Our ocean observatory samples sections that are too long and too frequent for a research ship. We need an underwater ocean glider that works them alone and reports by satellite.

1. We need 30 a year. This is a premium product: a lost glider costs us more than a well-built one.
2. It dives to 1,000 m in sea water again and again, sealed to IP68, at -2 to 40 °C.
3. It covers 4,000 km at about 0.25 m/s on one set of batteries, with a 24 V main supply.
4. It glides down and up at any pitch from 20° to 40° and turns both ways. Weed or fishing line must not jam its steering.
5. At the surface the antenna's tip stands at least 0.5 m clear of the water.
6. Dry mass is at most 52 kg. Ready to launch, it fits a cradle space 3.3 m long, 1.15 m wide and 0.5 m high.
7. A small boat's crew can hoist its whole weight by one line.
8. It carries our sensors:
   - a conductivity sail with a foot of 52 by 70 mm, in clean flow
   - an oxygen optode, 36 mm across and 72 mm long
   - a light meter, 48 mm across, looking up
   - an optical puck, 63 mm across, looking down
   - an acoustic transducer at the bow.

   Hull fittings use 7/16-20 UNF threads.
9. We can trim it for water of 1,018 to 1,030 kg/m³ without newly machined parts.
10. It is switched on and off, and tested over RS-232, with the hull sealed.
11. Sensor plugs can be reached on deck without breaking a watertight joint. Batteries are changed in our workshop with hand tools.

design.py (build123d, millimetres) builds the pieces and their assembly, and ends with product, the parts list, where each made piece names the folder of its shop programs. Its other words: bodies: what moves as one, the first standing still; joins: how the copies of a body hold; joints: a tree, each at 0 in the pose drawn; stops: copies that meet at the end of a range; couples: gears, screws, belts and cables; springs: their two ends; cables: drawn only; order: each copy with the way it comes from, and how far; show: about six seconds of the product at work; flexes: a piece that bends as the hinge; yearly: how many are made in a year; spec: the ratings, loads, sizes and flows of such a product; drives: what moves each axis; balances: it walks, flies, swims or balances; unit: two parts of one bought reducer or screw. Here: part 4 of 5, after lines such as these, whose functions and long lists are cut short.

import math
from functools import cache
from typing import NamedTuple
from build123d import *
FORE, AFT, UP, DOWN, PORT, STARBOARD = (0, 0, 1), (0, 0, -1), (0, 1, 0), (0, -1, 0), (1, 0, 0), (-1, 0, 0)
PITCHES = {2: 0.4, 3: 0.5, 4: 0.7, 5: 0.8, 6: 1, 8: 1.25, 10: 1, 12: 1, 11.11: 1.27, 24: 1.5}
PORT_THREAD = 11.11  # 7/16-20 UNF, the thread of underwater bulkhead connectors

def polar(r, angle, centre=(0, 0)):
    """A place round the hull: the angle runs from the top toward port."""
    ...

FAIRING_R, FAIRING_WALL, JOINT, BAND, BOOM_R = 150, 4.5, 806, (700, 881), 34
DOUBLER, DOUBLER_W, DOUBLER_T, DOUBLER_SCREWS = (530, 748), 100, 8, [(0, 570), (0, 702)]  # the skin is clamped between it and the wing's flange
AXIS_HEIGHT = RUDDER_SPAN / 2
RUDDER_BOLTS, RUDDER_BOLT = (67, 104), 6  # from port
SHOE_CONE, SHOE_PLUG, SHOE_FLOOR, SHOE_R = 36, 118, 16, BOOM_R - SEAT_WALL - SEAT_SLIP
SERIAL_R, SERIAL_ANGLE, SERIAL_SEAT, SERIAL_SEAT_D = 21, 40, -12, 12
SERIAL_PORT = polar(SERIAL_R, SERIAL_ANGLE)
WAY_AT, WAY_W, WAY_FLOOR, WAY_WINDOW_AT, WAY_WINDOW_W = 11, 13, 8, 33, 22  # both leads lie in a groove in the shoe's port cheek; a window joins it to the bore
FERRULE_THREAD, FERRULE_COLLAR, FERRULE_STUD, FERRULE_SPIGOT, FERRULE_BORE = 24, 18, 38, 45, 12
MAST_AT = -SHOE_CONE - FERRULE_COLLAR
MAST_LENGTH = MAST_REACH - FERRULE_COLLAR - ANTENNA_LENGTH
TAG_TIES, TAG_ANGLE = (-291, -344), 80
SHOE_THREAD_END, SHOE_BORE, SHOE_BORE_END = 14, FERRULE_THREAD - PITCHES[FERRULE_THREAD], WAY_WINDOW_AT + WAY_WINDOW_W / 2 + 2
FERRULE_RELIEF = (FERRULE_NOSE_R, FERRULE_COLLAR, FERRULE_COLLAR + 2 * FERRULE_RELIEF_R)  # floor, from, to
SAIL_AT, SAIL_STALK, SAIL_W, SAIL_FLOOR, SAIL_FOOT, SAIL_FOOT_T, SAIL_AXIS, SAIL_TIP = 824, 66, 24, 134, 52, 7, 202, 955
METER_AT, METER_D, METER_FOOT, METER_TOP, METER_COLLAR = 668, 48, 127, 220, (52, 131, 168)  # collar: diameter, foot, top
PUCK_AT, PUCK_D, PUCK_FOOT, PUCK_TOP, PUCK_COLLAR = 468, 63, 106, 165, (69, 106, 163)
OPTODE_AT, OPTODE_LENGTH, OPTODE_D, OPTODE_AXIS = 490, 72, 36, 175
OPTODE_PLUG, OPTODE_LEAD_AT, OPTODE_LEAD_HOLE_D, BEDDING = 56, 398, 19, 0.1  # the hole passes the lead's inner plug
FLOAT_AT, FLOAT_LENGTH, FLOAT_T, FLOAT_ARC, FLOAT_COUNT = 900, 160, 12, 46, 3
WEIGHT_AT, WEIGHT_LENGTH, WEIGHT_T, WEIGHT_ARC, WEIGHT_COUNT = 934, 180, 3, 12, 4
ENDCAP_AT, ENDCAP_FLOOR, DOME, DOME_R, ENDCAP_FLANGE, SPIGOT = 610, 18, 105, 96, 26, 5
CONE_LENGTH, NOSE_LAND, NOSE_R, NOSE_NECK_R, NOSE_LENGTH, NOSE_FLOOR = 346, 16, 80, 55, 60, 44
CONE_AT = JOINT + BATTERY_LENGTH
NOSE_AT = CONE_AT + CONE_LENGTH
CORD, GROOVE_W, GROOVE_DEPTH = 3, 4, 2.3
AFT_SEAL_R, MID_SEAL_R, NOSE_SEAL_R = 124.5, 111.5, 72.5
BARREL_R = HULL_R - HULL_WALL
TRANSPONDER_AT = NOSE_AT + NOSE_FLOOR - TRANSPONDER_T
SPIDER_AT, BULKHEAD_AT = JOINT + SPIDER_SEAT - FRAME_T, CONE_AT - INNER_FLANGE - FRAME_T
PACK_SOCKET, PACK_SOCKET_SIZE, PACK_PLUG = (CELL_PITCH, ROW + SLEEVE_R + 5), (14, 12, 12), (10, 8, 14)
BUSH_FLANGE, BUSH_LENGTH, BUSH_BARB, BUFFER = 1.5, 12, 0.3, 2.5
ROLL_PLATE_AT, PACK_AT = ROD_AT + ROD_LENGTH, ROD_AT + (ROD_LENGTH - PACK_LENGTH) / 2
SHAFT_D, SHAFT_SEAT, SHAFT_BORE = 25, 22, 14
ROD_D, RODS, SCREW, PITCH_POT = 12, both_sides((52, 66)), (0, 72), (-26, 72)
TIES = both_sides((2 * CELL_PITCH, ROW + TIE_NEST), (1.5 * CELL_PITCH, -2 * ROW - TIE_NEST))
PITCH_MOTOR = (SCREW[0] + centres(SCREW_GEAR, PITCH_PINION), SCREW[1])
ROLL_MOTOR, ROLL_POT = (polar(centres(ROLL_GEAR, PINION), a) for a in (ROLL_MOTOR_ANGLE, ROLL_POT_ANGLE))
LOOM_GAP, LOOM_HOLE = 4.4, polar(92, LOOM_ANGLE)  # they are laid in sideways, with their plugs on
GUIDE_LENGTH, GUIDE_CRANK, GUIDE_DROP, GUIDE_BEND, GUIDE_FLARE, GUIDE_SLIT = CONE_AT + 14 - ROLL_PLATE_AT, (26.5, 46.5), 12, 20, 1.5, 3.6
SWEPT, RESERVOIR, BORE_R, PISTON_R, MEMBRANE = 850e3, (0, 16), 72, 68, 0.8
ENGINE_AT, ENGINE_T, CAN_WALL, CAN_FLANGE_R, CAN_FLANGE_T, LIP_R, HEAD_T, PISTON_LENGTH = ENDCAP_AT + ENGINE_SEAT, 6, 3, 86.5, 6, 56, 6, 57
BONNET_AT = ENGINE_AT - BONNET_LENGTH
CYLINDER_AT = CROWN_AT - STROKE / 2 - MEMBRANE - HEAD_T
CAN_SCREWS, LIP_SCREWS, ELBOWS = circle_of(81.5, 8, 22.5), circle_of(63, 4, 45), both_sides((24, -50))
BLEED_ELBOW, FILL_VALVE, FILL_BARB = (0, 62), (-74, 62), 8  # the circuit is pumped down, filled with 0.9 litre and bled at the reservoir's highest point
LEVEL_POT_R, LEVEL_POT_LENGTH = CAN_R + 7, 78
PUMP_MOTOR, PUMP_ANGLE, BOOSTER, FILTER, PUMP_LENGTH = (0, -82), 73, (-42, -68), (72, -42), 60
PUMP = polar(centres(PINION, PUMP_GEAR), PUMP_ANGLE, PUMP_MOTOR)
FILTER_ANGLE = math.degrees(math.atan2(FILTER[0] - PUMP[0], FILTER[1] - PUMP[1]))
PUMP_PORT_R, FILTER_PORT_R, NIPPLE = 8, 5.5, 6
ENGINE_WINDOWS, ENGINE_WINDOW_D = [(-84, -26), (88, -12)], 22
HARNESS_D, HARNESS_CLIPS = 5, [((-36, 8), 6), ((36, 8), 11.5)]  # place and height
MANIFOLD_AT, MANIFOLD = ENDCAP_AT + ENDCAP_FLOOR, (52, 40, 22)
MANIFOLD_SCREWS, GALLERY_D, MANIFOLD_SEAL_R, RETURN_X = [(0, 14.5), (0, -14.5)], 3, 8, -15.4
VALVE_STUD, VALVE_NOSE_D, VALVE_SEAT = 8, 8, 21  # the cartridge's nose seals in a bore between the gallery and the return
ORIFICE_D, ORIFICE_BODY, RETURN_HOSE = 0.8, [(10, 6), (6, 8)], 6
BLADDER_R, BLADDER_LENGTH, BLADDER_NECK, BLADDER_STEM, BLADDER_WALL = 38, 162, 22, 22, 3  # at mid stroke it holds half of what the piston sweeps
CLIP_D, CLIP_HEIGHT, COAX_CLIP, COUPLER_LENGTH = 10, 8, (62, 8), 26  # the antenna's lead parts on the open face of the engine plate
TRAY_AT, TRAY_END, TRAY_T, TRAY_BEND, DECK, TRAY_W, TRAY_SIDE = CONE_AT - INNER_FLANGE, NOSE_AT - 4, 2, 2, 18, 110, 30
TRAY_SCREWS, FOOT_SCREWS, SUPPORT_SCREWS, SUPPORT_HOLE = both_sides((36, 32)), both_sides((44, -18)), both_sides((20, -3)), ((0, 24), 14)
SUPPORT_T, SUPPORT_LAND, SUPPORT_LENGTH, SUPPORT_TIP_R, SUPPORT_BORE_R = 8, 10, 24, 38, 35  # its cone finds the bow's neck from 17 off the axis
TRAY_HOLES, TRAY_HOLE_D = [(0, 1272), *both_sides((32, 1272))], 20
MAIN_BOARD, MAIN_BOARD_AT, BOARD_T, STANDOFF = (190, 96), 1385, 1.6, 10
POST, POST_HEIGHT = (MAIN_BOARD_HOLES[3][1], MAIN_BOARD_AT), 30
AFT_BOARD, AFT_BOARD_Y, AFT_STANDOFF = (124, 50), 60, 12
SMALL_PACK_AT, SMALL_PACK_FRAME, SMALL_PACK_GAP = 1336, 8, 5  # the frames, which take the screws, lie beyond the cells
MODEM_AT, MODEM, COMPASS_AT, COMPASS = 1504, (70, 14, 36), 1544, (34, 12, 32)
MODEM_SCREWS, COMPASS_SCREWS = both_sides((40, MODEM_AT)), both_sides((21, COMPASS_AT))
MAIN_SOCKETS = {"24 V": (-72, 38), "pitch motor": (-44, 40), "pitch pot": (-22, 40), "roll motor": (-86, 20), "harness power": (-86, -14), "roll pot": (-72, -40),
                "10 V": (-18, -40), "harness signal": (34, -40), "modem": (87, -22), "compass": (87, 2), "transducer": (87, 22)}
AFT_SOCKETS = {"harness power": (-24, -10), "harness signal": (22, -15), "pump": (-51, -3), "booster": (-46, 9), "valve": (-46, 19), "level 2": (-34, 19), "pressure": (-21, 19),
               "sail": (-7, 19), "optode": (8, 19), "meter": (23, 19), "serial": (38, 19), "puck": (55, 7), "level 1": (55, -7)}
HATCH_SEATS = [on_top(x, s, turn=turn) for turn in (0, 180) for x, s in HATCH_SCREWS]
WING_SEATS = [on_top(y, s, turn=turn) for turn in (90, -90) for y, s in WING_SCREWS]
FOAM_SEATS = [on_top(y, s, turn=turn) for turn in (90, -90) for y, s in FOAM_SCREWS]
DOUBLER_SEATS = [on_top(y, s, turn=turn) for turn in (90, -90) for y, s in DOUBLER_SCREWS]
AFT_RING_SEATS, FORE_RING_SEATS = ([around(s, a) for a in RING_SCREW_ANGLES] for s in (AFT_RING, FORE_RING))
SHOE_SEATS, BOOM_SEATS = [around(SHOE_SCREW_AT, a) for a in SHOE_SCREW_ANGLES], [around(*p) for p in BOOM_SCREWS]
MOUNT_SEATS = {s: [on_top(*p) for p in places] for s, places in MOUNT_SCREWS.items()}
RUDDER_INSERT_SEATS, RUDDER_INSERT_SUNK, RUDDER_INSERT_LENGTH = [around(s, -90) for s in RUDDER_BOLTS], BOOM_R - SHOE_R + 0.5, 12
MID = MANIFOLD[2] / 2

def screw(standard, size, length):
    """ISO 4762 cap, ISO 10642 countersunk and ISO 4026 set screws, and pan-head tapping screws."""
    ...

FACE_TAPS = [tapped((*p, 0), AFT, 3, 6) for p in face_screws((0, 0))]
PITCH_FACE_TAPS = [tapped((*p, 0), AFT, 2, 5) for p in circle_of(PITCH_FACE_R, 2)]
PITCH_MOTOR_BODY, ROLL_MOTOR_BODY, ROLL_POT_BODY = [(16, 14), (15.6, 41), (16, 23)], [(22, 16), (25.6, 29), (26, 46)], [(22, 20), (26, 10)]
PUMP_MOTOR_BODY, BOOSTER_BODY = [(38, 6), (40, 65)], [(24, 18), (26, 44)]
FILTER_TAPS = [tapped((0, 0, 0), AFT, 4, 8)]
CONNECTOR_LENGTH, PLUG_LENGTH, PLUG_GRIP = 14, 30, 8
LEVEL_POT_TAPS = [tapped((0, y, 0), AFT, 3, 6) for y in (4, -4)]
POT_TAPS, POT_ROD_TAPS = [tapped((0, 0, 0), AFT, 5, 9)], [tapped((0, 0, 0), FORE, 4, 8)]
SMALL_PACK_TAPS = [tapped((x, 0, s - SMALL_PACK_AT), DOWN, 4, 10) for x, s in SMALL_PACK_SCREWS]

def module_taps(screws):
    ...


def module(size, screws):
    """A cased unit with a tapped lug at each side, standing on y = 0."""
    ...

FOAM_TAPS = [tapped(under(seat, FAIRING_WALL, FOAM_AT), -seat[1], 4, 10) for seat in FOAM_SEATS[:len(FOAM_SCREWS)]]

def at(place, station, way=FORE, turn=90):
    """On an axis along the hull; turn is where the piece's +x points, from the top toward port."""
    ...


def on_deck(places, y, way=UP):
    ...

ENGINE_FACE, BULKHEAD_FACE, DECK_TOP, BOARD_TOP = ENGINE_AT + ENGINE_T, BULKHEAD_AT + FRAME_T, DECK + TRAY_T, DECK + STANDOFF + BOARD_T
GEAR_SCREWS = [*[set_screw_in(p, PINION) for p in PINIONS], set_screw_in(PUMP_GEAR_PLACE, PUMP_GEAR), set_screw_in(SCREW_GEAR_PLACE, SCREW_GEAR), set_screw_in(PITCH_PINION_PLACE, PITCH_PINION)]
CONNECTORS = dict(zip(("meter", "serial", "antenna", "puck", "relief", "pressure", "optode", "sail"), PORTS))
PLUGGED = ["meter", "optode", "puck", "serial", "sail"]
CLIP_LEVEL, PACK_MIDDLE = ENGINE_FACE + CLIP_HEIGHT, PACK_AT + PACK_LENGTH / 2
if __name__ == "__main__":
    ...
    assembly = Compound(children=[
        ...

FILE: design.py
        at((0, DECK_TOP), MODEM_AT) * module(MODEM, MODEM_SCREWS),  # Satellite modem-1
        at((0, DECK_TOP), COMPASS_AT) * module(COMPASS, COMPASS_SCREWS),  # Compass-1
        *[p * screw("ISO4762", 3, 6) for p in on_deck(MODEM_SCREWS + COMPASS_SCREWS, DECK, DOWN)],  # Module screw
    ])


# ---------------------------------------------------------------- the product

def world(x, y, station):
    return [round(-x, 2), round(station, 2), round(AXIS_HEIGHT + y, 2)]


def heading(way):
    x, y, z = way
    return [round(-x, 5), round(z, 5), round(y, 5)]


def copies(name, last, first=1):
    return [f"{name}-{k}" for k in range(first, last + 1)]


def put(names, way=None, travel=40):
    names = [names] if isinstance(names, str) else names
    return {"put": names, "from": heading(way), "travel": travel} if way else {"put": names}


def put_each(name, seats, first=1, travel=25, sign=1):
    return [put(f"{name}-{first + k}", normal * sign, travel) for k, (_, normal) in enumerate(seats)]


def group(name, steps, way, travel):
    return [{"group": name, "steps": steps}, put(f"@{name}", way, travel)]


def set_screw_step(k):
    return {"put": [f"Gear set screw-{k}"], "from": [round(v, 5) for v in GEAR_SCREWS[k - 1].z_axis.direction], "travel": 10}


def through_hatch(name, port):
    """A plug comes in by the nearer open hatch, and is pushed forward onto its connector."""
    x, y = CONNECTORS[port]
    return {"put": [name], "path": [[20 * v for v in heading(AFT)], heading((-0.3 * x, math.copysign(FAIRING_R, y), 0))]}


def bearing(name, k):
    return [f"{name} outer ring-{k}", f"{name} inner ring-{k}"]


def made(name, material, finish, **more):
    return {name: {"folder": name.lower().replace(" ", "_"), "material": material, "finish": finish, **more}}


def thread(male, d, start, end):
    return {"male": male, "d": d, "pitch": PITCHES[d], "from": list(start), "to": list(end)}


def taps(holes):
    return [thread(False, h.d, h.at, Vector(h.at) + Vector(h.along) * h.depth) for h in holes]


def stud(d, length):
    return [thread(True, d, (0, 0, 0), (0, 0, -length))]


def unit(name, finish, grams, threads=None, material=None):
    return {"bought": name, "finish": finish, "grams": grams, **({"threads": threads} if threads else {}), **({"material": material} if material else {})}


ALU, ANODISED, STAINLESS = "aluminium 6061-T6", "black anodised aluminium", "stainless steel 316"
MADE = {
    **made("Fore fairing", "HDPE", "#f2ee3c plastic"),
    **made("Aft fairing", "HDPE", "#f2ee3c plastic"),
    **made("Top hatch", "ABS", "black paint"), **made("Bottom hatch", "ABS", "black paint"),
    **made("Wing", "PA12", "black paint"), **made("Rudder", "PA12", "black paint"),
    **made("Wing doubler", "PA12", "white plastic"), **made("Loom guide", "PA12", "white plastic"), **made("Gear cover", "PA12", "white plastic"),
    **made("Mast", ALU, "#ff7a10 paint"),  # it bears 145 N m, twice a breaking crest's load
    **made("Mast shoe", "acetal (POM)", "#c4c8c4 plastic", threads=[thread(False, FERRULE_THREAD, (0, 0, -SHOE_CONE), (0, 0, SHOE_THREAD_END))]),
    **made("Mast ferrule", STAINLESS, "stainless steel", threads=[thread(True, FERRULE_THREAD, (0, 0, FERRULE_RELIEF[2]), (0, 0, FERRULE_COLLAR + FERRULE_STUD))]),
    **made("Meter collar", "PA12", "#77756a paint"), **made("Puck collar", "PA12", "#3c3f3c paint"),
    **{k: v for n in ("Optode cradle", "Trim bar", "Saddle strip", "Trim strip") for k, v in made(n, "PA12", "white paint").items()},
    **{k: v for n in ("Aft endcap", "Battery hull", "Electronics hull", "Nose cap", "Roll shaft", "Guide rod") for k, v in made(n, ALU, ANODISED).items()},
    **{k: v for n in ("Bulkhead", "Aft spider", "Fore roll plate", "Aft roll plate", "Fore pack plate", "Aft pack plate", "Tie rod", "Roll gear", "Engine plate",
                      "Reservoir cylinder", "Reservoir bonnet", "Valve manifold") for k, v in made(n, ALU, "aluminium").items()},
    **made("Pinion", "stainless steel 303", "stainless steel"), **made("Pitch pinion", "stainless steel 303", "stainless steel"),
    **made("Pump gear", "brass C360", "brass"), **made("Screw gear", "brass C360", "brass"), **made("Keel", "brass C360", "brass"),
    **{k: v for n in ("Shaft bush", "Rod bush", "Piston", "Tray support") for k, v in made(n, "acetal (POM)", "white plastic").items()},
    **made("Piston spring", "stainless steel 304", "stainless steel"), **made("Oil line", STAINLESS, "stainless steel"), **made("Electronics tray", "aluminium 5052-H32", "aluminium"),
    **made("Main board", "FR4", "green"), **made("Aft board", "FR4", "green"),
}
STANDARD = {
    "Endcap bolt": "ISO4762 M5x40", "Hull bolt": "ISO4762 M5x20", "Nose bolt": "ISO4762 M5x25", "Fairing screw": "ISO10642 M4x12", "Hatch screw": "ISO10642 M4x8",
    "Wing screw": "ISO10642 M4x16", "Rudder bolt": "ISO10642 M6x60", "Shoe screw": "ISO10642 M3x12", "Sail screw": "ISO10642 M4x16", "Collar screw": "ISO4026 M4x8",
    "Mount screw": "TAPPING 3.5x13", "Spider screw": "ISO4762 M4x16", "Roll motor screw": "ISO10642 M3x14", "Gear set screw": "ISO4026 M3x5", "Roll gear screw": "ISO4762 M4x16",
    "Stop pin": "ISO2338 6x24", "Rod screw": "ISO10642 M5x16", "Nut screw": "ISO4762 M4x10", "Pitch motor screw": "ISO4762 M2x12", "Potentiometer rod screw": "ISO10642 M4x12",
    "Pack screw": "ISO4762 M5x16", "Engine screw": "ISO4762 M4x12", "Reservoir screw": "ISO4762 M4x12", "Bonnet screw": "ISO10642 M4x12", "Potentiometer screw": "ISO4762 M3x10",
    "Pump screw": "ISO10642 M3x10", "Manifold screw": "ISO4762 M4x30", "Tray screw": "ISO4762 M4x10", "Support screw": "ISO4762 M4x12", "Board screw": "ISO4762 M3x6",
    "Module screw": "ISO4762 M3x6", "Cover screw": "ISO4762 M3x8", "Mast lock screw": "ISO4026 M5x16", "Clinch nut": "CLINCH M4", "Aft board standoff": "STANDOFF M3x12", "Main board standoff": "STANDOFF M3x10",
    "Anode screw": "ISO4762 M4x20", "Transponder screw": "ISO4762 M3x25", "Boom screw": "ISO10642 M4x12", "Bulkhead screw": "ISO10642 M4x20", "Bulkhead dowel": "ISO2338 4x16",
    "Roll bearing outer ring": "BEARING 6804", "Roll bearing inner ring": "BEARING 6804", "Screw bearing outer ring": "BEARING 696", "Screw bearing inner ring": "BEARING 696",
}
O_RINGS = {"Aft hull O-ring": (AFT_SEAL_R, CORD), "Mid hull O-ring": (MID_SEAL_R, CORD), "Nose O-ring": (NOSE_SEAL_R, CORD), "Manifold O-ring": (MANIFOLD_SEAL_R, 2),
           "Buffer ring": ((SHAFT_D + BUFFER) / 2, BUFFER)}
ROLL_DRIVE = "DC gear motor 26 mm, 24 V 11 W, 690:1, 1.2 N m, suppressed, with power-off brake 0.01 N m"
PITCH_DRIVE = "DC gear motor 16 mm, 24 V 4.5 W, 29:1, 0.1 N m, suppressed, with power-off brake 0.01 N m"
PUMP_DRIVE = "DC motor 40 mm, 24 V 100 W, 0.17 N m at 5600 rpm, suppressed"
MAIN_PUMP, BALL_SCREW, ROLL_SENSOR = "axial piston micro pump 0.045 cm3 a turn, 350 bar", "stainless ball screw 10 x 2 with flanged nut, ends machined", "potentiometer 3 turns 5 kOhm, face mounted"
PITCH_SENSOR, LEVEL_SENSOR, METER = "linear potentiometer 150 mm 5 kOhm, rod type", "linear slide potentiometer 60 mm 5 kOhm", "scalar PAR light sensor, 2000 m"
HOSE_CLAMP = "worm-drive hose clamp 9 mm, stainless"
UNITS = {
    "Acoustic transducer": unit("acoustic altimeter transducer 12 kHz, potted, sealed 7/16-20 stem", "black rubber", 420, stud(PORT_THREAD, 16), "potted ceramic"),
    "Transponder": unit("altimeter and transponder electronics 12 kHz, 10 V 1 W, potted: transmitter, receiver and detector, with logic-level trigger and echo", "black plastic", 65),
    "Bulkhead connector": unit("underwater bulkhead connector 7/16-20 with face seal", "stainless steel", 38, stud(PORT_THREAD, ENDCAP_FLOOR), STAINLESS),
    "Cable plug": unit("underwater cable plug, keyed, with locking sleeve", "black plastic", 12),
    "Antenna connector": unit("underwater coaxial bulkhead connector 50 ohm, 3 GHz, 7/16-20 with face seal", "stainless steel", 32, stud(PORT_THREAD, ENDCAP_FLOOR), STAINLESS),
    "Antenna plug": unit("underwater coaxial plug 50 ohm, 3 GHz, with locking sleeve", "black plastic", 6),
    "Coax coupler": unit("SMA coupler 50 ohm, with its two mated plugs", "brass", 9),
    "Anode": unit("zinc anode 16 x 14 for an M4 screw", "zinc", 18.5, material="zinc"),
    "Ballast foam": unit("syntactic foam ballast strip 12 mm, curved, 385 kg/m3, rated 1000 m", "#e8e2d0 plastic", 77, material="syntactic epoxy"),
    "Ballast lead": unit("lead ballast strip 25 x 3 x 180, wrapped in PVC tape", "dark grey plastic", 154, material="lead"),
    "Ballast strap": unit("releasable cable tie 9 x 900", "black plastic", 13, material="PA6"),
    "Circlip": unit("circlip DIN 471 20 x 1.2, stainless", "stainless steel", 1.5, material="stainless spring steel 301"),
    "Relief valve": unit("pressure relief valve and vacuum port 7/16-20 with face seal", "stainless steel", 26, stud(PORT_THREAD, 14), STAINLESS),
    "Pressure sensor": unit("pressure sensor 0 to 160 bar, 3.3 V, output 0 to 2 V, 7/16-20 with face seal", "stainless steel", 45, stud(PORT_THREAD, ENDCAP_FLOOR), STAINLESS),
    "Fairing insert": unit("knurled heat-set insert for plastics M4 x 4, for a hole of 5.6, stainless", "stainless steel", 0.5, [thread(False, 4, (0, 0, 0), (0, 0, -4))], STAINLESS),
    "Collar insert": unit("knurled heat-set insert for plastics M4 x 4, for a hole of 5.6, stainless", "stainless steel", 0.5, [thread(False, 4, (0, 0, -1), (0, 0, -5))], STAINLESS),
    "Doubler insert": unit("headed heat-set insert for plastics M4 x 8, for a hole of 5.6, stainless", "stainless steel", 1.2, [thread(False, 4, (0, 0, DOUBLER_T - 0.2), (0, 0, -1))], STAINLESS),
    "Rudder insert": unit("knurled heat-set insert for plastics M6 x 12, for a hole of 8, stainless", "stainless steel", 2.4, [thread(False, RUDDER_BOLT, (0, 0, 0), (0, 0, -RUDDER_INSERT_LENGTH))], STAINLESS),
    "Grommet": unit("rubber grommet for a 20 mm hole in 2 mm sheet", "black rubber", 1.5, material="rubber NBR"),
    # rigid, and cast to the fairing's shape by the foam's supplier: no stock block
    "Trim foam": unit("syntactic foam trim block, 385 kg/m3, rated 1000 m, with two cast-in M4 inserts", "#e8e2d0 plastic", 797, taps(FOAM_TAPS), "syntactic epoxy"),
    "Engine grommet": unit("rubber grommet for a 22 mm hole in 6 mm plate", "black rubber", 2, material="rubber NBR"),
    "Cable post": unit("open standoff cable clip with M3 stud, nylon, for an 8 mm bundle", "white plastic", 2, stud(3, 6), "PA6"),
    "Cable clip": unit("open cable clip with M3 stud, nylon, for a 10 mm bundle", "white plastic", 1, stud(3, 5), "PA6"),
    **{f"{name} harness clip": unit(f"open cable clip with M3 stud, nylon, for a 5 mm cable, {height:g} high", "white plastic", 1, stud(3, 5), "PA6") for name, (_, height) in zip(("Power", "Signal"), HARNESS_CLIPS)},
    "Antenna": unit("Iridium and GPS helix antenna, potted", "black plastic", 85),
    "Serial socket": unit("double-ended underwater serial connector M8, with the test cable's plug", "black plastic", 14, stud(8, SHOE_FLOOR - SERIAL_SEAT)),
    "Serial plug": unit("miniature underwater cable plug, keyed, latching", "black plastic", 4),
    "Locator tag": unit("Argos satellite locator tag with its own cell, cast in resin", "#7d7a55 plastic", 55),
    "Cable tie": unit("cable tie 4 mm", "black plastic", 1, material="PA6"),
    "CT sail": unit("conductivity and temperature sail, 10 V 0.2 W", "#9a9a86 paint", 330),
    "Light meter": unit(METER, "#77756a paint", 330), "Light collector": unit(METER, "white plastic", 5),
    "Optical puck": unit("three-channel optical backscatter and fluorescence sensor, 10 V 0.8 W", "#3c3f3c plastic", 280),
    "Oxygen optode": unit("oxygen optode, 10 V 0.5 W", "#5f9db8 plastic", 175),
    "Optode plug": unit("underwater cable plug, moulded, keyed", "black plastic", 25),
    "Hose clamp": unit(HOSE_CLAMP, "stainless steel", 8, material=STAINLESS) | {"flexible": True}, "Hose clamp worm": unit(HOSE_CLAMP, "stainless steel", 6, material=STAINLESS),
    "Roll gearmotor": unit(ROLL_DRIVE, "black paint", 215, taps(FACE_TAPS)), "Roll gearmotor shaft": unit(ROLL_DRIVE, "stainless steel", 8),
    "Roll potentiometer": unit(ROLL_SENSOR, "blue plastic", 28, taps(FACE_TAPS)), "Roll potentiometer shaft": unit(ROLL_SENSOR, "stainless steel", 8),
    "Pitch gearmotor": unit(PITCH_DRIVE, "black paint", 72, taps(PITCH_FACE_TAPS)), "Pitch gearmotor shaft": unit(PITCH_DRIVE, "stainless steel", 2),
    "Pitch potentiometer": unit(PITCH_SENSOR, "blue paint", 48, taps(POT_TAPS)), "Pitch potentiometer rod": unit(PITCH_SENSOR, "stainless steel", 26, taps(POT_ROD_TAPS)),
    "Ball screw": unit(BALL_SCREW, "stainless steel", 215), "Ball nut": unit(BALL_SCREW, "stainless steel", 55),
    "Battery pack 24 V": unit("primary lithium sulfuryl chloride battery pack 24 V 80 Ah, 21 DD cells, with fuse, diodes and thermistor protection, and a keyed socket", "#2c62b0 plastic", 4600),
    "Pack plug": unit("keyed, latching two-pole power plug 15 A", "black plastic", 2),
    "Battery pack 10 V": unit("primary lithium sulfuryl chloride battery pack 10 V 90 Ah, 12 DD cells, with fuse, diodes and thermistor protection, two-core lead with keyed plug", "#2c62b0 plastic", 2700, taps(SMALL_PACK_TAPS)),
    "Rolling diaphragm": unit("rolling diaphragm 144 x 136, fabric-reinforced nitrile", "black rubber", 30, material="rubber NBR"),
    "Oil bladder": unit("oil bladder 0.9 litre, nitrile, with sealed 7/16-20 stem and a button that shuts it when empty, holding 0.425 litre of oil", "black rubber", 505,
                        stud(PORT_THREAD, BLADDER_STEM), "rubber NBR"),
    "Hose elbow": unit("swivel hose elbow M5", "brass", 7, stud(5, 5)),
    "Bleed orifice": unit("sharp-edged fixed orifice 0.8 mm with screen, M5, 200 bar, with hose end for a bore of 4", "stainless steel", 8, stud(5, 6)),
    "Fill valve": unit("self-sealing fill and bleed valve M8, with hose end and cap", "brass", 11, stud(8, ENGINE_T)),
    "Level potentiometer": unit(LEVEL_SENSOR, "blue plastic", 22, taps(LEVEL_POT_TAPS)), "Level potentiometer slider": unit(LEVEL_SENSOR, "black plastic", 2),
    "Pump motor": unit(PUMP_DRIVE, "black paint", 470, taps(FACE_TAPS)), "Pump motor shaft": unit(PUMP_DRIVE, "stainless steel", 8),
    "Main pump": unit(MAIN_PUMP, "stainless steel", 300, taps(FACE_TAPS)), "Main pump shaft": unit(MAIN_PUMP, "stainless steel", 10),
    "Booster pump": unit("gear booster pump with DC motor 24 V 6 W, 3 bar, suppressed", "stainless steel", 150, taps(FACE_TAPS)),
    "Oil filter": unit("oil filter 10 micron", "aluminium", 50, taps(FILTER_TAPS)),
    "Check valve": unit("check valve M10, 350 bar, sealed, with hose end", "stainless steel", 28, stud(10, 9)),
    "Solenoid valve": unit("latching solenoid cartridge valve 2/2, direct acting, seat 1.2 mm, 24 V 8 W, 200 bar, sealed M12", "stainless steel", 90, stud(12, VALVE_STUD)),
    "Satellite modem": unit("Iridium modem with GPS receiver, 10 V 7 W, outside antenna", "aluminium", 70, taps(module_taps(MODEM_SCREWS))),
    "Compass": unit("three-axis compass module 3.3 V", "black plastic", 15, taps(module_taps(COMPASS_SCREWS))),
}

DOUBLER_INSERTS = {k: {f"Doubler insert-{n}": normal for n, (point, normal) in enumerate(WING_SEATS + DOUBLER_SEATS, 1) if point.X * side > 0} for k, side in ((1, 1), (2, -1))}


def doubler_steps(k):
    return [put(f"Wing doubler-{k}"), *[put(name, -normal, 12) for name, normal in DOUBLER_INSERTS[k].items()]]


ELECTRONICS = [
    put("Electronics tray-1"), put(copies("Grommet", 3), UP, 10), put(copies("Main board standoff", 6), DOWN), put(copies("Clinch nut", 2), AFT, 10),
    *group("bulkhead", [
        put("Bulkhead-1"), put("Bulkhead dowel-1", FORE), put(bearing("Roll bearing", 1), AFT),
        put(["Roll gearmotor-1", "Roll gearmotor shaft-1"], FORE), put(["Roll potentiometer-1", "Roll potentiometer shaft-1"], FORE),
        put(copies("Roll motor screw", 6), AFT), put(copies("Pinion", 2), AFT), set_screw_step(1)], AFT, 110),
    put(copies("Tray screw", 4), FORE, 14), put(["Satellite modem-1", "Compass-1"], UP), put(copies("Module screw", 4), DOWN, 15),
    put("Battery pack 10 V-1", DOWN, 90), put(copies("Tray screw", 8, 5), UP), put("Tray support-1", FORE), put(copies("Support screw", 2), FORE),
    put("Main board-1", UP), put([*copies("Board screw", 5), "Cable post-1"], UP)]
SHIFTER = [
    put("Fore roll plate-1"), put(bearing("Screw bearing", 1), AFT), put("Roll shaft-1", AFT), put(copies("Guide rod", 2), AFT),
    put(["Pitch gearmotor-1", "Pitch gearmotor shaft-1"], AFT), put(["Pitch potentiometer-1", "Pitch potentiometer rod-1"], AFT),
    put(copies("Rod screw", 3), FORE), put(copies("Pitch motor screw", 2), FORE), put("Buffer ring-1", AFT, 420),
    *group("pack front", [
        put("Fore pack plate-1"), put(["Shaft bush-1", *copies("Rod bush", 2)], FORE), put(["Ball screw-1", "Ball nut-1"], AFT, 120), put(copies("Nut screw", 2), AFT),
        put("Keel-1", AFT), put(copies("Pack screw", 2), FORE)], AFT, 440),
    *group("pack back", [put("Aft pack plate-1"), put("Shaft bush-2", AFT)], AFT, 120), put([*copies("Pack screw", 8, 7), "Potentiometer rod screw-1"], AFT), put("Buffer ring-2", AFT),
    *group("aft frame", [put("Aft roll plate-1"), put(bearing("Screw bearing", 2), FORE)], AFT, 40), put(copies("Rod screw", 5, 4), AFT),
    *group("roll gear", [put("Roll gear-1"), put("Stop pin-1", FORE)], FORE, 40), put(copies("Roll gear screw", 3), FORE),
    put("Pitch pinion-1", FORE), set_screw_step(6), put("Screw gear-1", FORE), set_screw_step(5), put("Loom guide-1", FORE),
    # the cells go in last, and are changed the same way; the keel's screws are slack until they are in
    put("Battery pack 24 V-1", PORT, 130), put("Battery pack 24 V-2", STARBOARD, 130), put("Pack plug-1", AFT, 15), put("Pack plug-2", FORE, 15),
    *[put(f"Tie rod-{k}", (*polar(1, math.copysign(30 if y > 0 else 180, x)), 0), 60) for k, (x, y) in enumerate(TIES, 1)],
    put(copies("Pack screw", 6, 3), FORE, 25), put(copies("Pack screw", 12, 9), AFT, 25)]
# built and run on the bench; the roll potentiometer is set to the middle of its turns, with the keel down, before its pinion is locked
CARTRIDGE = [*ELECTRONICS, *group("mass shifter", SHIFTER, AFT, 40), {"put": ["Circlip-1"], "in_place": "opened"}, set_screw_step(2),
             *group("spider", [put("Aft spider-1"), put(bearing("Roll bearing", 2), FORE)], AFT, 40)]  # the harnesses are threaded now, once and for all

ENGINE = [
    put("Engine plate-1"), put(copies("Engine grommet", 2), FORE, 15), put(copies("Aft board standoff", 4), AFT), put(["Pump motor-1", "Pump motor shaft-1"], AFT), put(["Main pump-1", "Main pump shaft-1"], AFT),
    put(["Booster pump-1", "Oil filter-1"], AFT), put([*copies("Pump screw", 9), "Engine screw-5"], FORE), put("Oil line-1", AFT, 10), put("Piston spring-1", AFT),
    *group("reservoir", [
        put("Reservoir bonnet-1"), put("Piston-1", AFT, 80), put("Rolling diaphragm-1", AFT), put("Reservoir cylinder-1", AFT), put(copies("Reservoir screw", 8), FORE),
        put(copies("Hose elbow", 3), AFT)], AFT, 100),
    put(copies("Bonnet screw", 4), FORE), put(["Level potentiometer-1", "Level potentiometer slider-1"], PORT), put(["Level potentiometer-2", "Level potentiometer slider-2"], STARBOARD),
    put(copies("Potentiometer screw", 4), FORE), put(["Fill valve-1", "Cable clip-1", "Power harness clip-1", "Signal harness clip-1"], FORE), put("Coax coupler-1", DOWN, 30),
    put("Pinion-3", FORE), set_screw_step(3), put("Pump gear-1", FORE), set_screw_step(4), put("Gear cover-1", FORE), put(copies("Cover screw", 3), FORE),
    put("Aft board-1", FORE), put(copies("Board screw", 9, 6), FORE)]
ENDCAP = [
    put("Aft endcap-1"), put([*copies("Bulkhead connector", len(PLUGGED)), "Antenna connector-1", "Relief valve-1", "Pressure sensor-1"], AFT),
    put(copies("Anode", 2), AFT), put(copies("Anode screw", 2), AFT), put("Oil bladder-1", AFT),
    *group("valves", [put("Valve manifold-1"), put("Check valve-1", PORT), put("Solenoid valve-1", STARBOARD), put("Bleed orifice-1", DOWN), put("Manifold O-ring-1", AFT)], FORE, 200),
    # the manifold's two hoses are coupled to the engine before it goes in, and fold beside it; the oil is filled last, from the open face
    put(copies("Manifold screw", 2), FORE), *group("engine", ENGINE, FORE, 170), put(copies("Engine screw", 4), FORE)]
TOP_HATCH = [
    put("Top hatch-1"), put("Meter collar-1", DOWN, 50), put("Collar insert-1", FORE, 12), put(["Light meter-1", "Light collector-1"], UP, 60), put("Collar screw-1", FORE, 12),
    put(["Optode cradle-1", "Trim bar-1", "Saddle strip-1"], UP), *put_each("Mount screw", [seat for seats in MOUNT_SEATS.values() for seat in seats], sign=-1),
    put("Trim strip-1", UP), put("Trim strip-2", UP), put("Oxygen optode-1", UP), {"put": ["Hose clamp-1"], "in_place": "opened"}, put("Hose clamp worm-1", UP, 10),
    put("Optode plug-1", AFT, 20)]
MAST = [
    put("Mast shoe-1"), put(copies("Rudder insert", 2), STARBOARD), put("Serial socket-1", AFT), put("Serial plug-1", FORE, 110),
    put("Mast ferrule-1", AFT, 60), put("Mast lock screw-1", DOWN), put("Mast-1", AFT, 60), put("Antenna-1", AFT),
    put("Locator tag-1", (*polar(1, TAG_ANGLE), 0)), {"put": copies("Cable tie", 2), "in_place": "tied"}]
NOSE = [put("Nose cap-1"), put("Nose O-ring-1", AFT), put("Acoustic transducer-1", FORE), put("Transponder-1", AFT, 60), put(copies("Transponder screw", 2), AFT, 60)]
BOW = [put("Electronics hull-1"), *group("nose", NOSE, FORE, 30), put(copies("Nose bolt", 6), AFT), put("Mid hull O-ring-1", AFT)]
AFT_FAIRING = [
    put("Aft fairing-1"), *put_each("Fairing insert", HATCH_SEATS, travel=10), put(copies("Trim foam", 2), FORE, 550),
    *group("port doubler", doubler_steps(1), FORE, 290), *group("starboard doubler", doubler_steps(2), FORE, 290), *put_each("Fairing screw", FOAM_SEATS + DOUBLER_SEATS, 17)]
BALLAST = [*[put(f"Ballast {kind}-{k + 1}", (*polar(1, middle - (k + 0.5 - count / 2) * arc), 0))
             for kind, count, arc, middle in (("foam", FLOAT_COUNT, FLOAT_ARC, 0), ("lead", WEIGHT_COUNT, WEIGHT_ARC, 180)) for k in range(count)],
           {"put": copies("Ballast strap", 2), "in_place": "tied"}]
ORDER = [
    put("Battery hull-1"), *group("cartridge", CARTRIDGE, AFT, 820), put(copies("Bulkhead screw", 3), FORE), put(copies("Spider screw", 3), AFT),
    *group("bow", BOW, FORE, 380), put(copies("Hull bolt", 6), FORE),  # the main board's plugs go in before the bow covers them
    # both harnesses and the coax are plugged in with the endcap 140 short of its seat
    put("Aft hull O-ring-1", AFT), *group("endcap", ENDCAP, AFT, 140), put(copies("Endcap bolt", 6), AFT, 45), put("CT sail-1", UP), put(copies("Sail screw", 2), UP),
    put(copies("Anode", 4, 3), FORE, 15), put(copies("Anode screw", 4, 3), FORE, 25), *BALLAST,
    put("Fore fairing-1", FORE, 920), *put_each("Fairing screw", FORE_RING_SEATS), *group("aft fairing", AFT_FAIRING, AFT, 420), *put_each("Fairing screw", AFT_RING_SEATS, 9),
    *group("mast", MAST, AFT, 140), *put_each("Shoe screw", SHOE_SEATS), *put_each("Boom screw", BOOM_SEATS),
    *[through_hatch(f"Cable plug-{k}", port) for k, port in enumerate(PLUGGED, 1)], through_hatch("Antenna plug-1", "antenna"),
    *group("top hatch", TOP_HATCH, UP, 200), *group("bottom hatch", [put("Bottom hatch-1"), put("Puck collar-1", UP, 70), put("Collar insert-2", FORE, 12),
                                                              put("Optical puck-1", DOWN, 70), put("Collar screw-2", FORE, 12)], DOWN, 200),
    *put_each("Hatch screw", HATCH_SEATS), put("Rudder-1", UP, 280), put(copies("Rudder bolt", 2), PORT, 70),
    put("Wing-1", PORT), put("Wing-2", STARBOARD), *put_each("Wing screw", WING_SEATS)]


def cable(d, finish, *spots):
    """Each spot is x, y, station, then the cable's direction if it has a set one, then its body if that isn't the hull."""
    through = []
    for k, spot in enumerate(spots):
        way = next((v for v in spot[3:] if not isinstance(v, str)), None)
        if way is None:
            before, here, after = (Vector(spots[k + j][:3]) for j in (-1, 0, 1))
            way = (here - before).normalized() + (after - here).normalized()
        through.append([next((v for v in spot[3:] if isinstance(v, str)), "hull"), world(*spot[:3]), heading(Vector(way).normalized())])
    return {"d": d, "finish": finish, "through": through}


def main_socket(name, rise, way):
    """A lead comes level along way, so high over the board, and turns down into its plug."""
    (u, x), top = MAIN_SOCKETS[name], BOARD_TOP
    way = Vector(way).normalized()
    return [(x - rise * way.X, top + rise + 4, MAIN_BOARD_AT + u - rise * way.Z, way), (x, top + 4, MAIN_BOARD_AT + u, DOWN), (x, top, MAIN_BOARD_AT + u, DOWN)]


def aft_lead(name, side, k):
    """From the flank of the reservoir through a window of the engine plate, as the k-th of six leads round a seventh, to its plug on the aft board."""
    (x, v), top = AFT_SOCKETS[name], ENGINE_AT + AFT_STANDOFF + BOARD_T
    window, y = polar(5.5 * (k < 6), 60 * k, ENGINE_WINDOWS[side > 0]), AFT_BOARD_Y + v
    rise = (window[0], window[1] + 16)
    way = Vector(x - rise[0], y - rise[1] - 12).normalized()
    return [(*window, ENGINE_AT - 20, FORE), (*window, ENGINE_FACE, FORE), (*rise, top + 9, UP), (x - 9 * way.X, y - 9 * way.Y, top + 9, way), (x, y, top, AFT)]


def tail(name, side, k, *via):
    """The inside lead of a connector in the endcap."""
    return cable(LEAD, "grey plastic", (*CONNECTORS[name], MANIFOLD_AT, FORE), *via, (*polar(5.5, 60 * k, ENGINE_WINDOWS[side > 0]), BONNET_AT, FORE), *aft_lead(name, side, k))


def into_plug(name):
    return (*CONNECTORS[name], PLUG_END, FORE)


def looped_into_plug(name):
    """From ahead: past the plug, and round into it."""
    x, y = CONNECTORS[name]
    return [(1.7 * x, 1.7 * y, PLUG_END, AFT), (1.35 * x, 1.35 * y, PLUG_END - 19, (-x, -y, 0)), into_plug(name)]


def service_loop(centre, r, first, turn, rise):
    """Level turns about an upright axis, through so many degrees from the angle first (from the nose toward port)."""
    count, way = round(abs(turn) / 90), math.copysign(90, turn)
    spots = [(first + way * k, centre[1] + rise * k / count) for k in range(count + 1)]
    return [(polar(r, a, centre[::2])[0], y, polar(r, a, centre[::2])[1], (polar(1, a + way)[0], rise / r / math.radians(abs(turn)), polar(1, a + way)[1])) for a, y in spots]


def roll_loop(k):
    """The k-th of three leads: through the loom guide, in a bow of 160 that leans inward to the cable post (145 at full roll), and back over the board."""
    dx, dy = polar(1.8, 120 * k)
    (x, s), y, (gx, gy) = POST, BOARD_TOP + POST_HEIGHT, LOOM_HOLE
    (low, high), lean = GUIDE_CRANK, GUIDE_BEND * math.tan(math.atan2(GUIDE_DROP, GUIDE_CRANK[1] - GUIDE_CRANK[0]) / 2)
    spots = [*[(gx, gy - drop, ROLL_PLATE_AT + z, FORE, "roll frame") for drop, z in ((0, -6), (0, low - lean), (GUIDE_DROP, high + lean), (GUIDE_DROP, GUIDE_LENGTH))],
             (-16, 68, 1322, FORE), (x, y, s - 5, FORE), (x, y, s + 5, FORE), (x - 15, y - 2, s + 20, STARBOARD), (x - 30, y - 5, s + 5, AFT)]
    return [(px + dx, py + dy, *rest) for px, py, *rest in spots]


def service_coil(side, level):
    """A flat retractile turn about the hull's axis, from its clip round the inside of the pan; it lets the endcap come 140 off its seat."""
    return [(side * x, y, level, (side * dx, dy, 0)) for x, y, dx, dy in ((-38, -10, 0, -1), (0, -39, 1, 0), (33, -17, 0, 1), (19, -1, -1, 0))]


def harness(name, side, clip):
    """From the aft board through its clip and the roll shaft, and up through the tray; its contacts go into the fore plug after it is threaded."""
    (u, v), x, (place, height) = AFT_SOCKETS[name], -3 * side, clip
    return [(u, AFT_BOARD_Y + v - 4, ENGINE_AT + AFT_STANDOFF + BOARD_T + 3, DOWN), *[(place[0], place[1] + dy, ENGINE_FACE + height, DOWN) for dy in (4, -4)], *service_coil(-side, ENGINE_FACE + height),
            (x, -1, SPIDER_AT + 4, FORE), (x, -1, CONE_AT, FORE), (x, DECK, TRAY_HOLES[0][1], UP), (x, DECK + 14, TRAY_HOLES[0][1], UP)]


def hose_fold(first, second, turn_at):
    """Forward between engine and endcap at one angle round the hull, and back at another; it unrolls as the engine is drawn out."""
    r = BARREL_R - 10
    return [(*polar(r, first), turn_at - 22, FORE), (*polar(r, (first + second) / 2), turn_at, (*polar(1, (first + second) / 2 + math.copysign(90, second - first)), 0)), (*polar(r, second), turn_at - 22, AFT)]


LEAD, PLUG_END = 2.5, ENDCAP_AT - CONNECTOR_LENGTH - PLUG_LENGTH
NIPPLE_END, BOOSTER_END = ENGINE_AT - PUMP_LENGTH - NIPPLE, ENGINE_AT - sum(length for _, length in BOOSTER_BODY)
PITCH_MOTOR_END, ELBOW_TIP = ROLL_PLATE_AT - sum(length for _, length in PITCH_MOTOR_BODY), (RESERVOIR[1] + ELBOWS[0][1] - 14, CYLINDER_AT - 8)
COAX_WINDOW, COAX_LEVEL = polar(5.5, 300, ENGINE_WINDOWS[1]), ENGINE_FACE + 1.5
ORIFICE_END = -MANIFOLD[1] / 2 - 5 - sum(length for _, length in ORIFICE_BODY)
WAY_LEAD = (SERIAL_PORT[0] + 6.5, SERIAL_PORT[1] - 4)
# Supply rails
#   Both packs are switched in hardware: a magnet at the reed switch SW1 latches them on, and at SW2 cuts every drive, sensor and the processor; there is no other stop button
#     While they are off, Q22 and R49 empty the rails, so that the latch stays off when the magnet leaves
#   24 V, 10 A slow fuse, from the sliding pack: pump motor 4 A, chopped at 8 A (Q1, U11), and booster 0.3 A (Q2) by the power harness and the aft board;
#     behind a 2 A fuse the valve, 0.35 A (U5), by the same harness, and the pitch motor, limited to 0.24 A (U3), with its brake (Q3) and roll motor, limited to 0.18 A (U4), with its brake (Q4) by their own leads
#   10 V, 2 A fuse, from the fixed pack, or 9 V from the 24 V rail (A1) when that pack is flat: modem 0.7 A; sail, optode, light meter and puck by the signal harness, and the transponder
#     by its own lead, each through a transistor (Q10 to Q14) that is on only while it samples, and a self-resetting fuse of 0.2 A
#   3.3 V, 0.1 A, from U1: processor and flash card; asleep, the whole 10 V side takes under 1 mA, or 7 Ah of the pack's 90 in ten months
#     switched by Q20, while it samples or an axis moves: the four potentiometers, which go to analogue inputs, the pressure sensor with its 18-bit converter (U12), the compass,
#       and the hull's own barometer (U13) and humidity sensor (U10), which show a lost vacuum, a leak or gassing cells
#     switched by Q21, while a serial port is in use: the RS-232 transceivers (U8, U9)
CABLES = [
    cable(4, "red plastic", (-PACK_SOCKET[0], PACK_SOCKET[1], PACK_MIDDLE + PACK_PLUG[2], FORE, "pack"), (-PACK_SOCKET[0] / 2, PACK_SOCKET[1], PACK_MIDDLE + 31, PORT, "pack"),
          (0, PACK_SOCKET[1], PACK_MIDDLE + 10, AFT, "pack"), (PACK_SOCKET[0] - PACK_PLUG[0] / 2, PACK_SOCKET[1], PACK_MIDDLE - 10, PORT, "pack")),
    cable(4, "red plastic", (*PACK_SOCKET, PACK_MIDDLE - PACK_PLUG[2], AFT, "pack"), (PITCH_MOTOR[0] + 4, 52, PACK_AT + 60, AFT, "pack"), (PITCH_MOTOR[0] + 2, 71, PACK_AT + 40, UP, "pack"),
          (PITCH_MOTOR[0], 90, PACK_AT + 62, FORE, "pack"), (PITCH_MOTOR[0], 90, PITCH_MOTOR_END + 30, FORE, "roll frame"), *roll_loop(0), *main_socket("24 V", 16, (0.4, 0, -1))),
    cable(3, "black plastic", (PITCH_MOTOR[0], PITCH_MOTOR[1] + 8, PITCH_MOTOR_END + 6, (0, 1, 1), "roll frame"), (PITCH_MOTOR[0] + 4, 86, PITCH_MOTOR_END + 30, FORE, "roll frame"), *roll_loop(1),
          *main_socket("pitch motor", 14, (0.6, 0, -1))),
    cable(LEAD, "grey plastic", (PITCH_POT[0], PITCH_POT[1] + 6.5, ROLL_PLATE_AT - 100, (0, 1, 0.6), "roll frame"), (-14, 101, ROLL_PLATE_AT - 76, (1, 0.2, 1), "roll frame"),
          (17, 100, ROLL_PLATE_AT - 42, (0.6, -0.2, 1), "roll frame"), *roll_loop(2), *main_socket("pitch pot", 14, (1, 0, -0.7))),
    cable(3, "black plastic", (ROLL_MOTOR[0], ROLL_MOTOR[1] + 11, BULKHEAD_FACE + 82, (0, 1, -1)), (33, -8, 1284), (32, DECK, TRAY_HOLES[1][1], UP), (32, DECK + 18, TRAY_HOLES[1][1], UP),
          *main_socket("roll motor", 12, (-0.4, 0, 1))),
    cable(LEAD, "grey plastic", (*ROLL_POT, BULKHEAD_FACE + 30, FORE), (-34, -24, 1285, UP), (-32, DECK, TRAY_HOLES[2][1], UP), (-32, DECK + 14, TRAY_HOLES[2][1], UP), *main_socket("roll pot", 12, (-0.2, 0, 1))),
    cable(4, "red plastic", (-33, -32, SMALL_PACK_AT, AFT), (-54, -32, SMALL_PACK_AT - 16, STARBOARD), (-72, 2, SMALL_PACK_AT), (-68, 36, SMALL_PACK_AT + 20), *main_socket("10 V", 14, (1, 0, 0.3))),
    cable(3, "grey plastic", (-22, DECK_TOP + MODEM[1], MODEM_AT - 4, UP), *main_socket("modem", 14, AFT)),
    cable(LEAD, "grey plastic", (2, DECK_TOP + COMPASS[1], COMPASS_AT, UP), (2, 44, COMPASS_AT - 12, AFT), *main_socket("compass", 12, AFT)),
    cable(LEAD, "black plastic", (0, 0, NOSE_AT + NOSE_FLOOR, AFT), (0, 0, TRANSPONDER_AT, AFT), (0, -9, TRANSPONDER_AT - 9, DOWN), (0, -18, TRANSPONDER_AT, FORE)),
    cable(LEAD, "black plastic", (0, 24, TRANSPONDER_AT, AFT), (*SUPPORT_HOLE[0], TRAY_END + SUPPORT_T, AFT), (0, SUPPORT_HOLE[0][1] + 1, TRAY_END - 4, AFT), (-6, 52, COMPASS_AT),
          (-28, 66, 1460), (-32, 68, 1370, AFT), (-18, 68, 1354, PORT), (-4, 68, 1370, FORE), *main_socket("transducer", 16, (0.3, 0, 1))),  # its loop lets the bow come off
    cable(HARNESS_D, "black plastic", *harness("harness power", -1, HARNESS_CLIPS[0]), *main_socket("harness power", 15, (-0.6, 0, 1))),
    cable(HARNESS_D, "grey plastic", *harness("harness signal", 1, HARNESS_CLIPS[1]), (-14, 56, 1280), (-33, 56, 1320, FORE), *main_socket("harness signal", 18, (-0.3, 0, 1))),
    cable(LEAD, "#b8864b plastic", (*CONNECTORS["antenna"], MANIFOLD_AT, FORE), (74, -24, 652), (*ENGINE_WINDOWS[1], BONNET_AT, FORE), (*COAX_WINDOW, ENGINE_AT - 20, FORE), (*COAX_WINDOW, ENGINE_FACE, FORE),
          (72, -15, CLIP_LEVEL + 3, (-1, -0.2, 0)), (COAX_CLIP[0], COAX_CLIP[1] - COUPLER_LENGTH / 2, CLIP_LEVEL, UP)),
    cable(LEAD, "#b8864b plastic", (COAX_CLIP[0], COAX_CLIP[1] + COUPLER_LENGTH / 2, CLIP_LEVEL, UP), (46, 32, COAX_LEVEL, STARBOARD),
          *[(*polar(30, -a), COAX_LEVEL, (*polar(1, -a - 90), 0)) for a in (0, 90, 180, 270)], (12, 22, COAX_LEVEL, STARBOARD), (0, 13, COAX_LEVEL + 2, (0, -1, 0.6)), (0, 4.5, SPIDER_AT, FORE),
          (0, 4.5, CONE_AT - 2, FORE), (0, DECK, TRAY_HOLES[0][1] - 5, UP), (0, DECK + 16, TRAY_HOLES[0][1] - 5, UP), (8, 53, 1274), (10, 58, 1300), (4, 56, 1340, FORE), (9, 58, 1420, FORE),
          (12, 54, MODEM_AT - 20, FORE), (12, DECK_TOP + MODEM[1], MODEM_AT, DOWN)),
    tail("meter", 1, 0, (40, 46, 645), (78, 18, 648), (88, -2, 668)), tail("serial", 1, 1, (72, 10, 646), (88, -8, 664)), tail("puck", 1, 3, (42, -50, 644), (76, -34, 660)),
    tail("sail", -1, 0, (-40, 46, 646), (-78, 18, 648), (-86, -8, 668)), tail("optode", -1, 5, (-72, 10, 646), (-88, -8, 664)), tail("pressure", -1, 4, (-70, -26, 648)),
    cable(LEAD, "black plastic", (-MANIFOLD[0] / 2 - 37, 0, MANIFOLD_AT + MID, STARBOARD), (-78, -10, 650), (*polar(5.5, 60, ENGINE_WINDOWS[0]), BONNET_AT, FORE), *aft_lead("valve", -1, 1)),
    cable(4, "red plastic", (-10, PUMP_MOTOR[1] - 10, ENGINE_AT - 71, AFT), (-24, -88, 701, (-1, 0.3, 0)), (-64, -66, 710), (-79, -38, 740), *aft_lead("pump", -1, 3)),
    cable(LEAD, "red plastic", (BOOSTER[0] - 8.5, BOOSTER[1] + 8.5, BOOSTER_END + 6, (-1, 1, 0.5)), (-74, -36, 748), *aft_lead("booster", -1, 2)),
    cable(LEAD, "grey plastic", (LEVEL_POT_R + 2, RESERVOIR[1] - 8, 720, (0, -1, 1)), *aft_lead("level 1", 1, 2)),
    cable(LEAD, "grey plastic", (-LEVEL_POT_R - 2, RESERVOIR[1] - 8, 720, (0, -1, 1)), *aft_lead("level 2", -1, 6)),
    cable(5, "clear", (ELBOWS[1][0], *ELBOW_TIP, DOWN), (-34, -74, 668), (-44, -76, 696), (BOOSTER[0] - 6, BOOSTER[1], BOOSTER_END - NIPPLE, FORE)),
    cable(5, "clear", (BOOSTER[0] + 6, BOOSTER[1], BOOSTER_END - NIPPLE, AFT), (-18, -78, 699, (1, -0.3, -0.2)), (28, -76, 678), (66, -52, 682), (*polar(FILTER_PORT_R, FILTER_ANGLE, FILTER), NIPPLE_END, FORE)),
    cable(5, "stainless steel", (*polar(-PUMP_PORT_R, FILTER_ANGLE, PUMP), NIPPLE_END, AFT), (*polar(95, 151), NIPPLE_END - 20, (1, -0.4, 0)), *hose_fold(141, 109, 758), (*polar(104, 108), 686),
          (80, -14, 648), (MANIFOLD[0] / 2 + 27, 0, MANIFOLD_AT + MID, STARBOARD)),
    cable(RETURN_HOSE, "clear", (RETURN_X, ORIFICE_END, MANIFOLD_AT + MID, DOWN), (-30, -68, 645), (*polar(101, 228), 672), *hose_fold(232, 204, 748), (*polar(105, 200), 686), (0, -84, 656), (ELBOWS[0][0], *ELBOW_TIP, UP)),
    cable(5, "clear", (BLEED_ELBOW[0] - 14, RESERVOIR[1] + BLEED_ELBOW[1], ELBOW_TIP[1], STARBOARD), (-54, 74, 658), (-79, 66, 700), (*FILL_VALVE, ENGINE_AT - FILL_BARB, FORE)),
    # in the flooded bay
    cable(5, "black rubber", (0, SAIL_FLOOR + 3.5, SAIL_AT - SAIL_STALK / 2 - 2, AFT), (-6, 136, 760), (-42, 125, 700), (-40, 108, 630), *looped_into_plug("sail")),
    # the leads of the hatches' sensors have loose turns, so that a hatch lifts 250 and lies beside its opening while the plugs are locked
    cable(5, "black rubber", (0, METER_FOOT, METER_AT - 14, (0, -1, -1)), (14, 114, 622), *service_loop((8, 102, 482), 38, 90, 540, -28), into_plug("meter")),
    cable(6, "black rubber", (0, OPTODE_AXIS, OPTODE_AT - OPTODE_PLUG, AFT), (0, 142, OPTODE_LEAD_AT, DOWN), (0, 106, OPTODE_LEAD_AT, DOWN), *service_loop((0, 70, 372), 36, 90, 540, -26), (-54, 32, 480), into_plug("optode")),
    cable(5, "black rubber", (0, -PUCK_FOOT, PUCK_AT, UP), (-10, -84, PUCK_AT - 14), *service_loop((0, -78, 405), 36, 270, -540, 22), (28, -56, 500), into_plug("puck")),
    cable(4, "black rubber", (*CONNECTORS["serial"], PLUG_END, AFT), (49, 21, 440), (16, 19, 200), (SERIAL_PORT[0], SERIAL_PORT[1] + 2, SHOE_PLUG, AFT), (*SERIAL_PORT, SHOE_FLOOR + PLUG_GRIP + PLUG_LENGTH, AFT)),
    cable(4, "black rubber", (*CONNECTORS["antenna"], PLUG_END, AFT), (49, -21, 440), (24, 6, 220), (*WAY_LEAD, SHOE_PLUG + 10, AFT), (*WAY_LEAD, WAY_WINDOW_AT + 13, AFT), (WAY_FLOOR + 3, 4, WAY_WINDOW_AT - 3),
          (0, 0, SHOE_THREAD_END - 2, AFT), (0, 0, MAST_AT - MAST_LENGTH + 30, AFT)),
    cable(6, "black rubber", (*SERIAL_PORT, SERIAL_SEAT - 34, AFT), (0, 23, -76), (-17, 6, -121), (-26, -90, -226), (-32, -190, -302), (-66, 3 - AXIS_HEIGHT, -326), (-130, 3 - AXIS_HEIGHT, -322),
          (-320, 3 - AXIS_HEIGHT, -247), (-500, 3 - AXIS_HEIGHT, -198, (-1, 0, 0.2))),
]


def hinge(name, on, place, station, **more):
    return {"name": name, "type": "hinge", "on": on, "moves": name, "at": world(*place, station), "axis": heading(FORE), **more}


def ratio(driver, follower):
    return -driver["teeth"] / follower["teeth"]


product = {
    "name": "Seaglider underwater ocean glider",
    "yearly": 30,
    "pieces": {**MADE, **{n: {"bought": size, "finish": "stainless steel"} for n, size in STANDARD.items()},
               **{n: {"bought": f"ORING {2 * r - cord:g}x{cord:g}", "material": "rubber NBR"} for n, (r, cord) in O_RINGS.items()}, **UNITS},
    "bodies": {
        "hull": [],
        "roll frame": ["Roll shaft-1", "Fore roll plate-1", "Aft roll plate-1", "Roll gear-1", "Stop pin-1", "Pitch gearmotor-1", "Pitch potentiometer-1", "Loom guide-1", "Circlip-1", *copies("Roll gear screw", 3),
                       *copies("Guide rod", 2), *copies("Rod screw", 5), *copies("Buffer ring", 2), *copies("Roll bearing inner ring", 2), *copies("Screw bearing outer ring", 2),
                       *copies("Pitch motor screw", 2)],
        "pack": [*copies("Battery pack 24 V", 2), *copies("Pack plug", 2), "Fore pack plate-1", "Aft pack plate-1", "Keel-1", "Ball nut-1", "Pitch potentiometer rod-1", "Potentiometer rod screw-1",
                 *copies("Shaft bush", 2), *copies("Rod bush", 2), *copies("Tie rod", len(TIES)), *copies("Pack screw", 12), *copies("Nut screw", 2)],
        "ball screw": ["Ball screw-1", "Screw gear-1", "Gear set screw-5", *copies("Screw bearing inner ring", 2)],
        "pitch rotor": ["Pitch gearmotor shaft-1", "Pitch pinion-1", "Gear set screw-6"],
        "roll rotor": ["Roll gearmotor shaft-1", "Pinion-1", "Gear set screw-1"],
        "roll sensor": ["Roll potentiometer shaft-1", "Pinion-2", "Gear set screw-2"],
        "pump rotor": ["Pump motor shaft-1", "Pinion-3", "Gear set screw-3"],
        "pump": ["Main pump shaft-1", "Pump gear-1", "Gear set screw-4"],
        "piston": ["Piston-1", *copies("Level potentiometer slider", 2)]},
    "joins": [  # set screws, and the screws of the drives and of the moving frames, also have thread lock
        # the inserts of fairing, doublers, mast shoe and collars are melted in hot, not pressed cold
        *[[n, "Aft fairing-1", "press"] for n in copies("Fairing insert", len(HATCH_SEATS))], *[[n, "Mast shoe-1", "press"] for n in copies("Rudder insert", 2)],
        *[[n, f"Wing doubler-{k}", "press"] for k, names in DOUBLER_INSERTS.items() for n in names],
        *[[n, "Electronics tray-1", "snap"] for n in copies("Grommet", 3)],
        *[[n, "Engine plate-1", "snap"] for n in copies("Engine grommet", 2)], ["Loom guide-1", "Fore roll plate-1", "snap"], ["Circlip-1", "Roll shaft-1", "snap"],
        ["Cable clip-1", "Coax coupler-1", "clamp"], ["Bulkhead dowel-1", "Bulkhead-1", "press"],
        # the ballast strips are stuck on with double-sided tape, and strapped
        *[[n, other, how] for n in copies("Ballast foam", FLOAT_COUNT) + copies("Ballast lead", WEIGHT_COUNT)
          for other, how in (("Battery hull-1", "glue"), ("Ballast strap-1", "tie"), ("Ballast strap-2", "tie"))],
        ["Mast-1", "Mast ferrule-1", "glue"], ["Antenna-1", "Mast-1", "glue"], *[[n, other, "tie"] for n in copies("Cable tie", 2) for other in ("Mast-1", "Locator tag-1")],
        ["Collar insert-1", "Meter collar-1", "press"], ["Collar insert-2", "Puck collar-1", "press"],
        ["Meter collar-1", "Top hatch-1", "glue"], ["Puck collar-1", "Bottom hatch-1", "glue"], ["Trim strip-1", "Saddle strip-1", "glue"], ["Trim strip-2", "Trim strip-1", "glue"],
        ["Hose clamp-1", "Oxygen optode-1", "clamp"], ["Hose clamp-1", "Optode cradle-1", "clamp"],
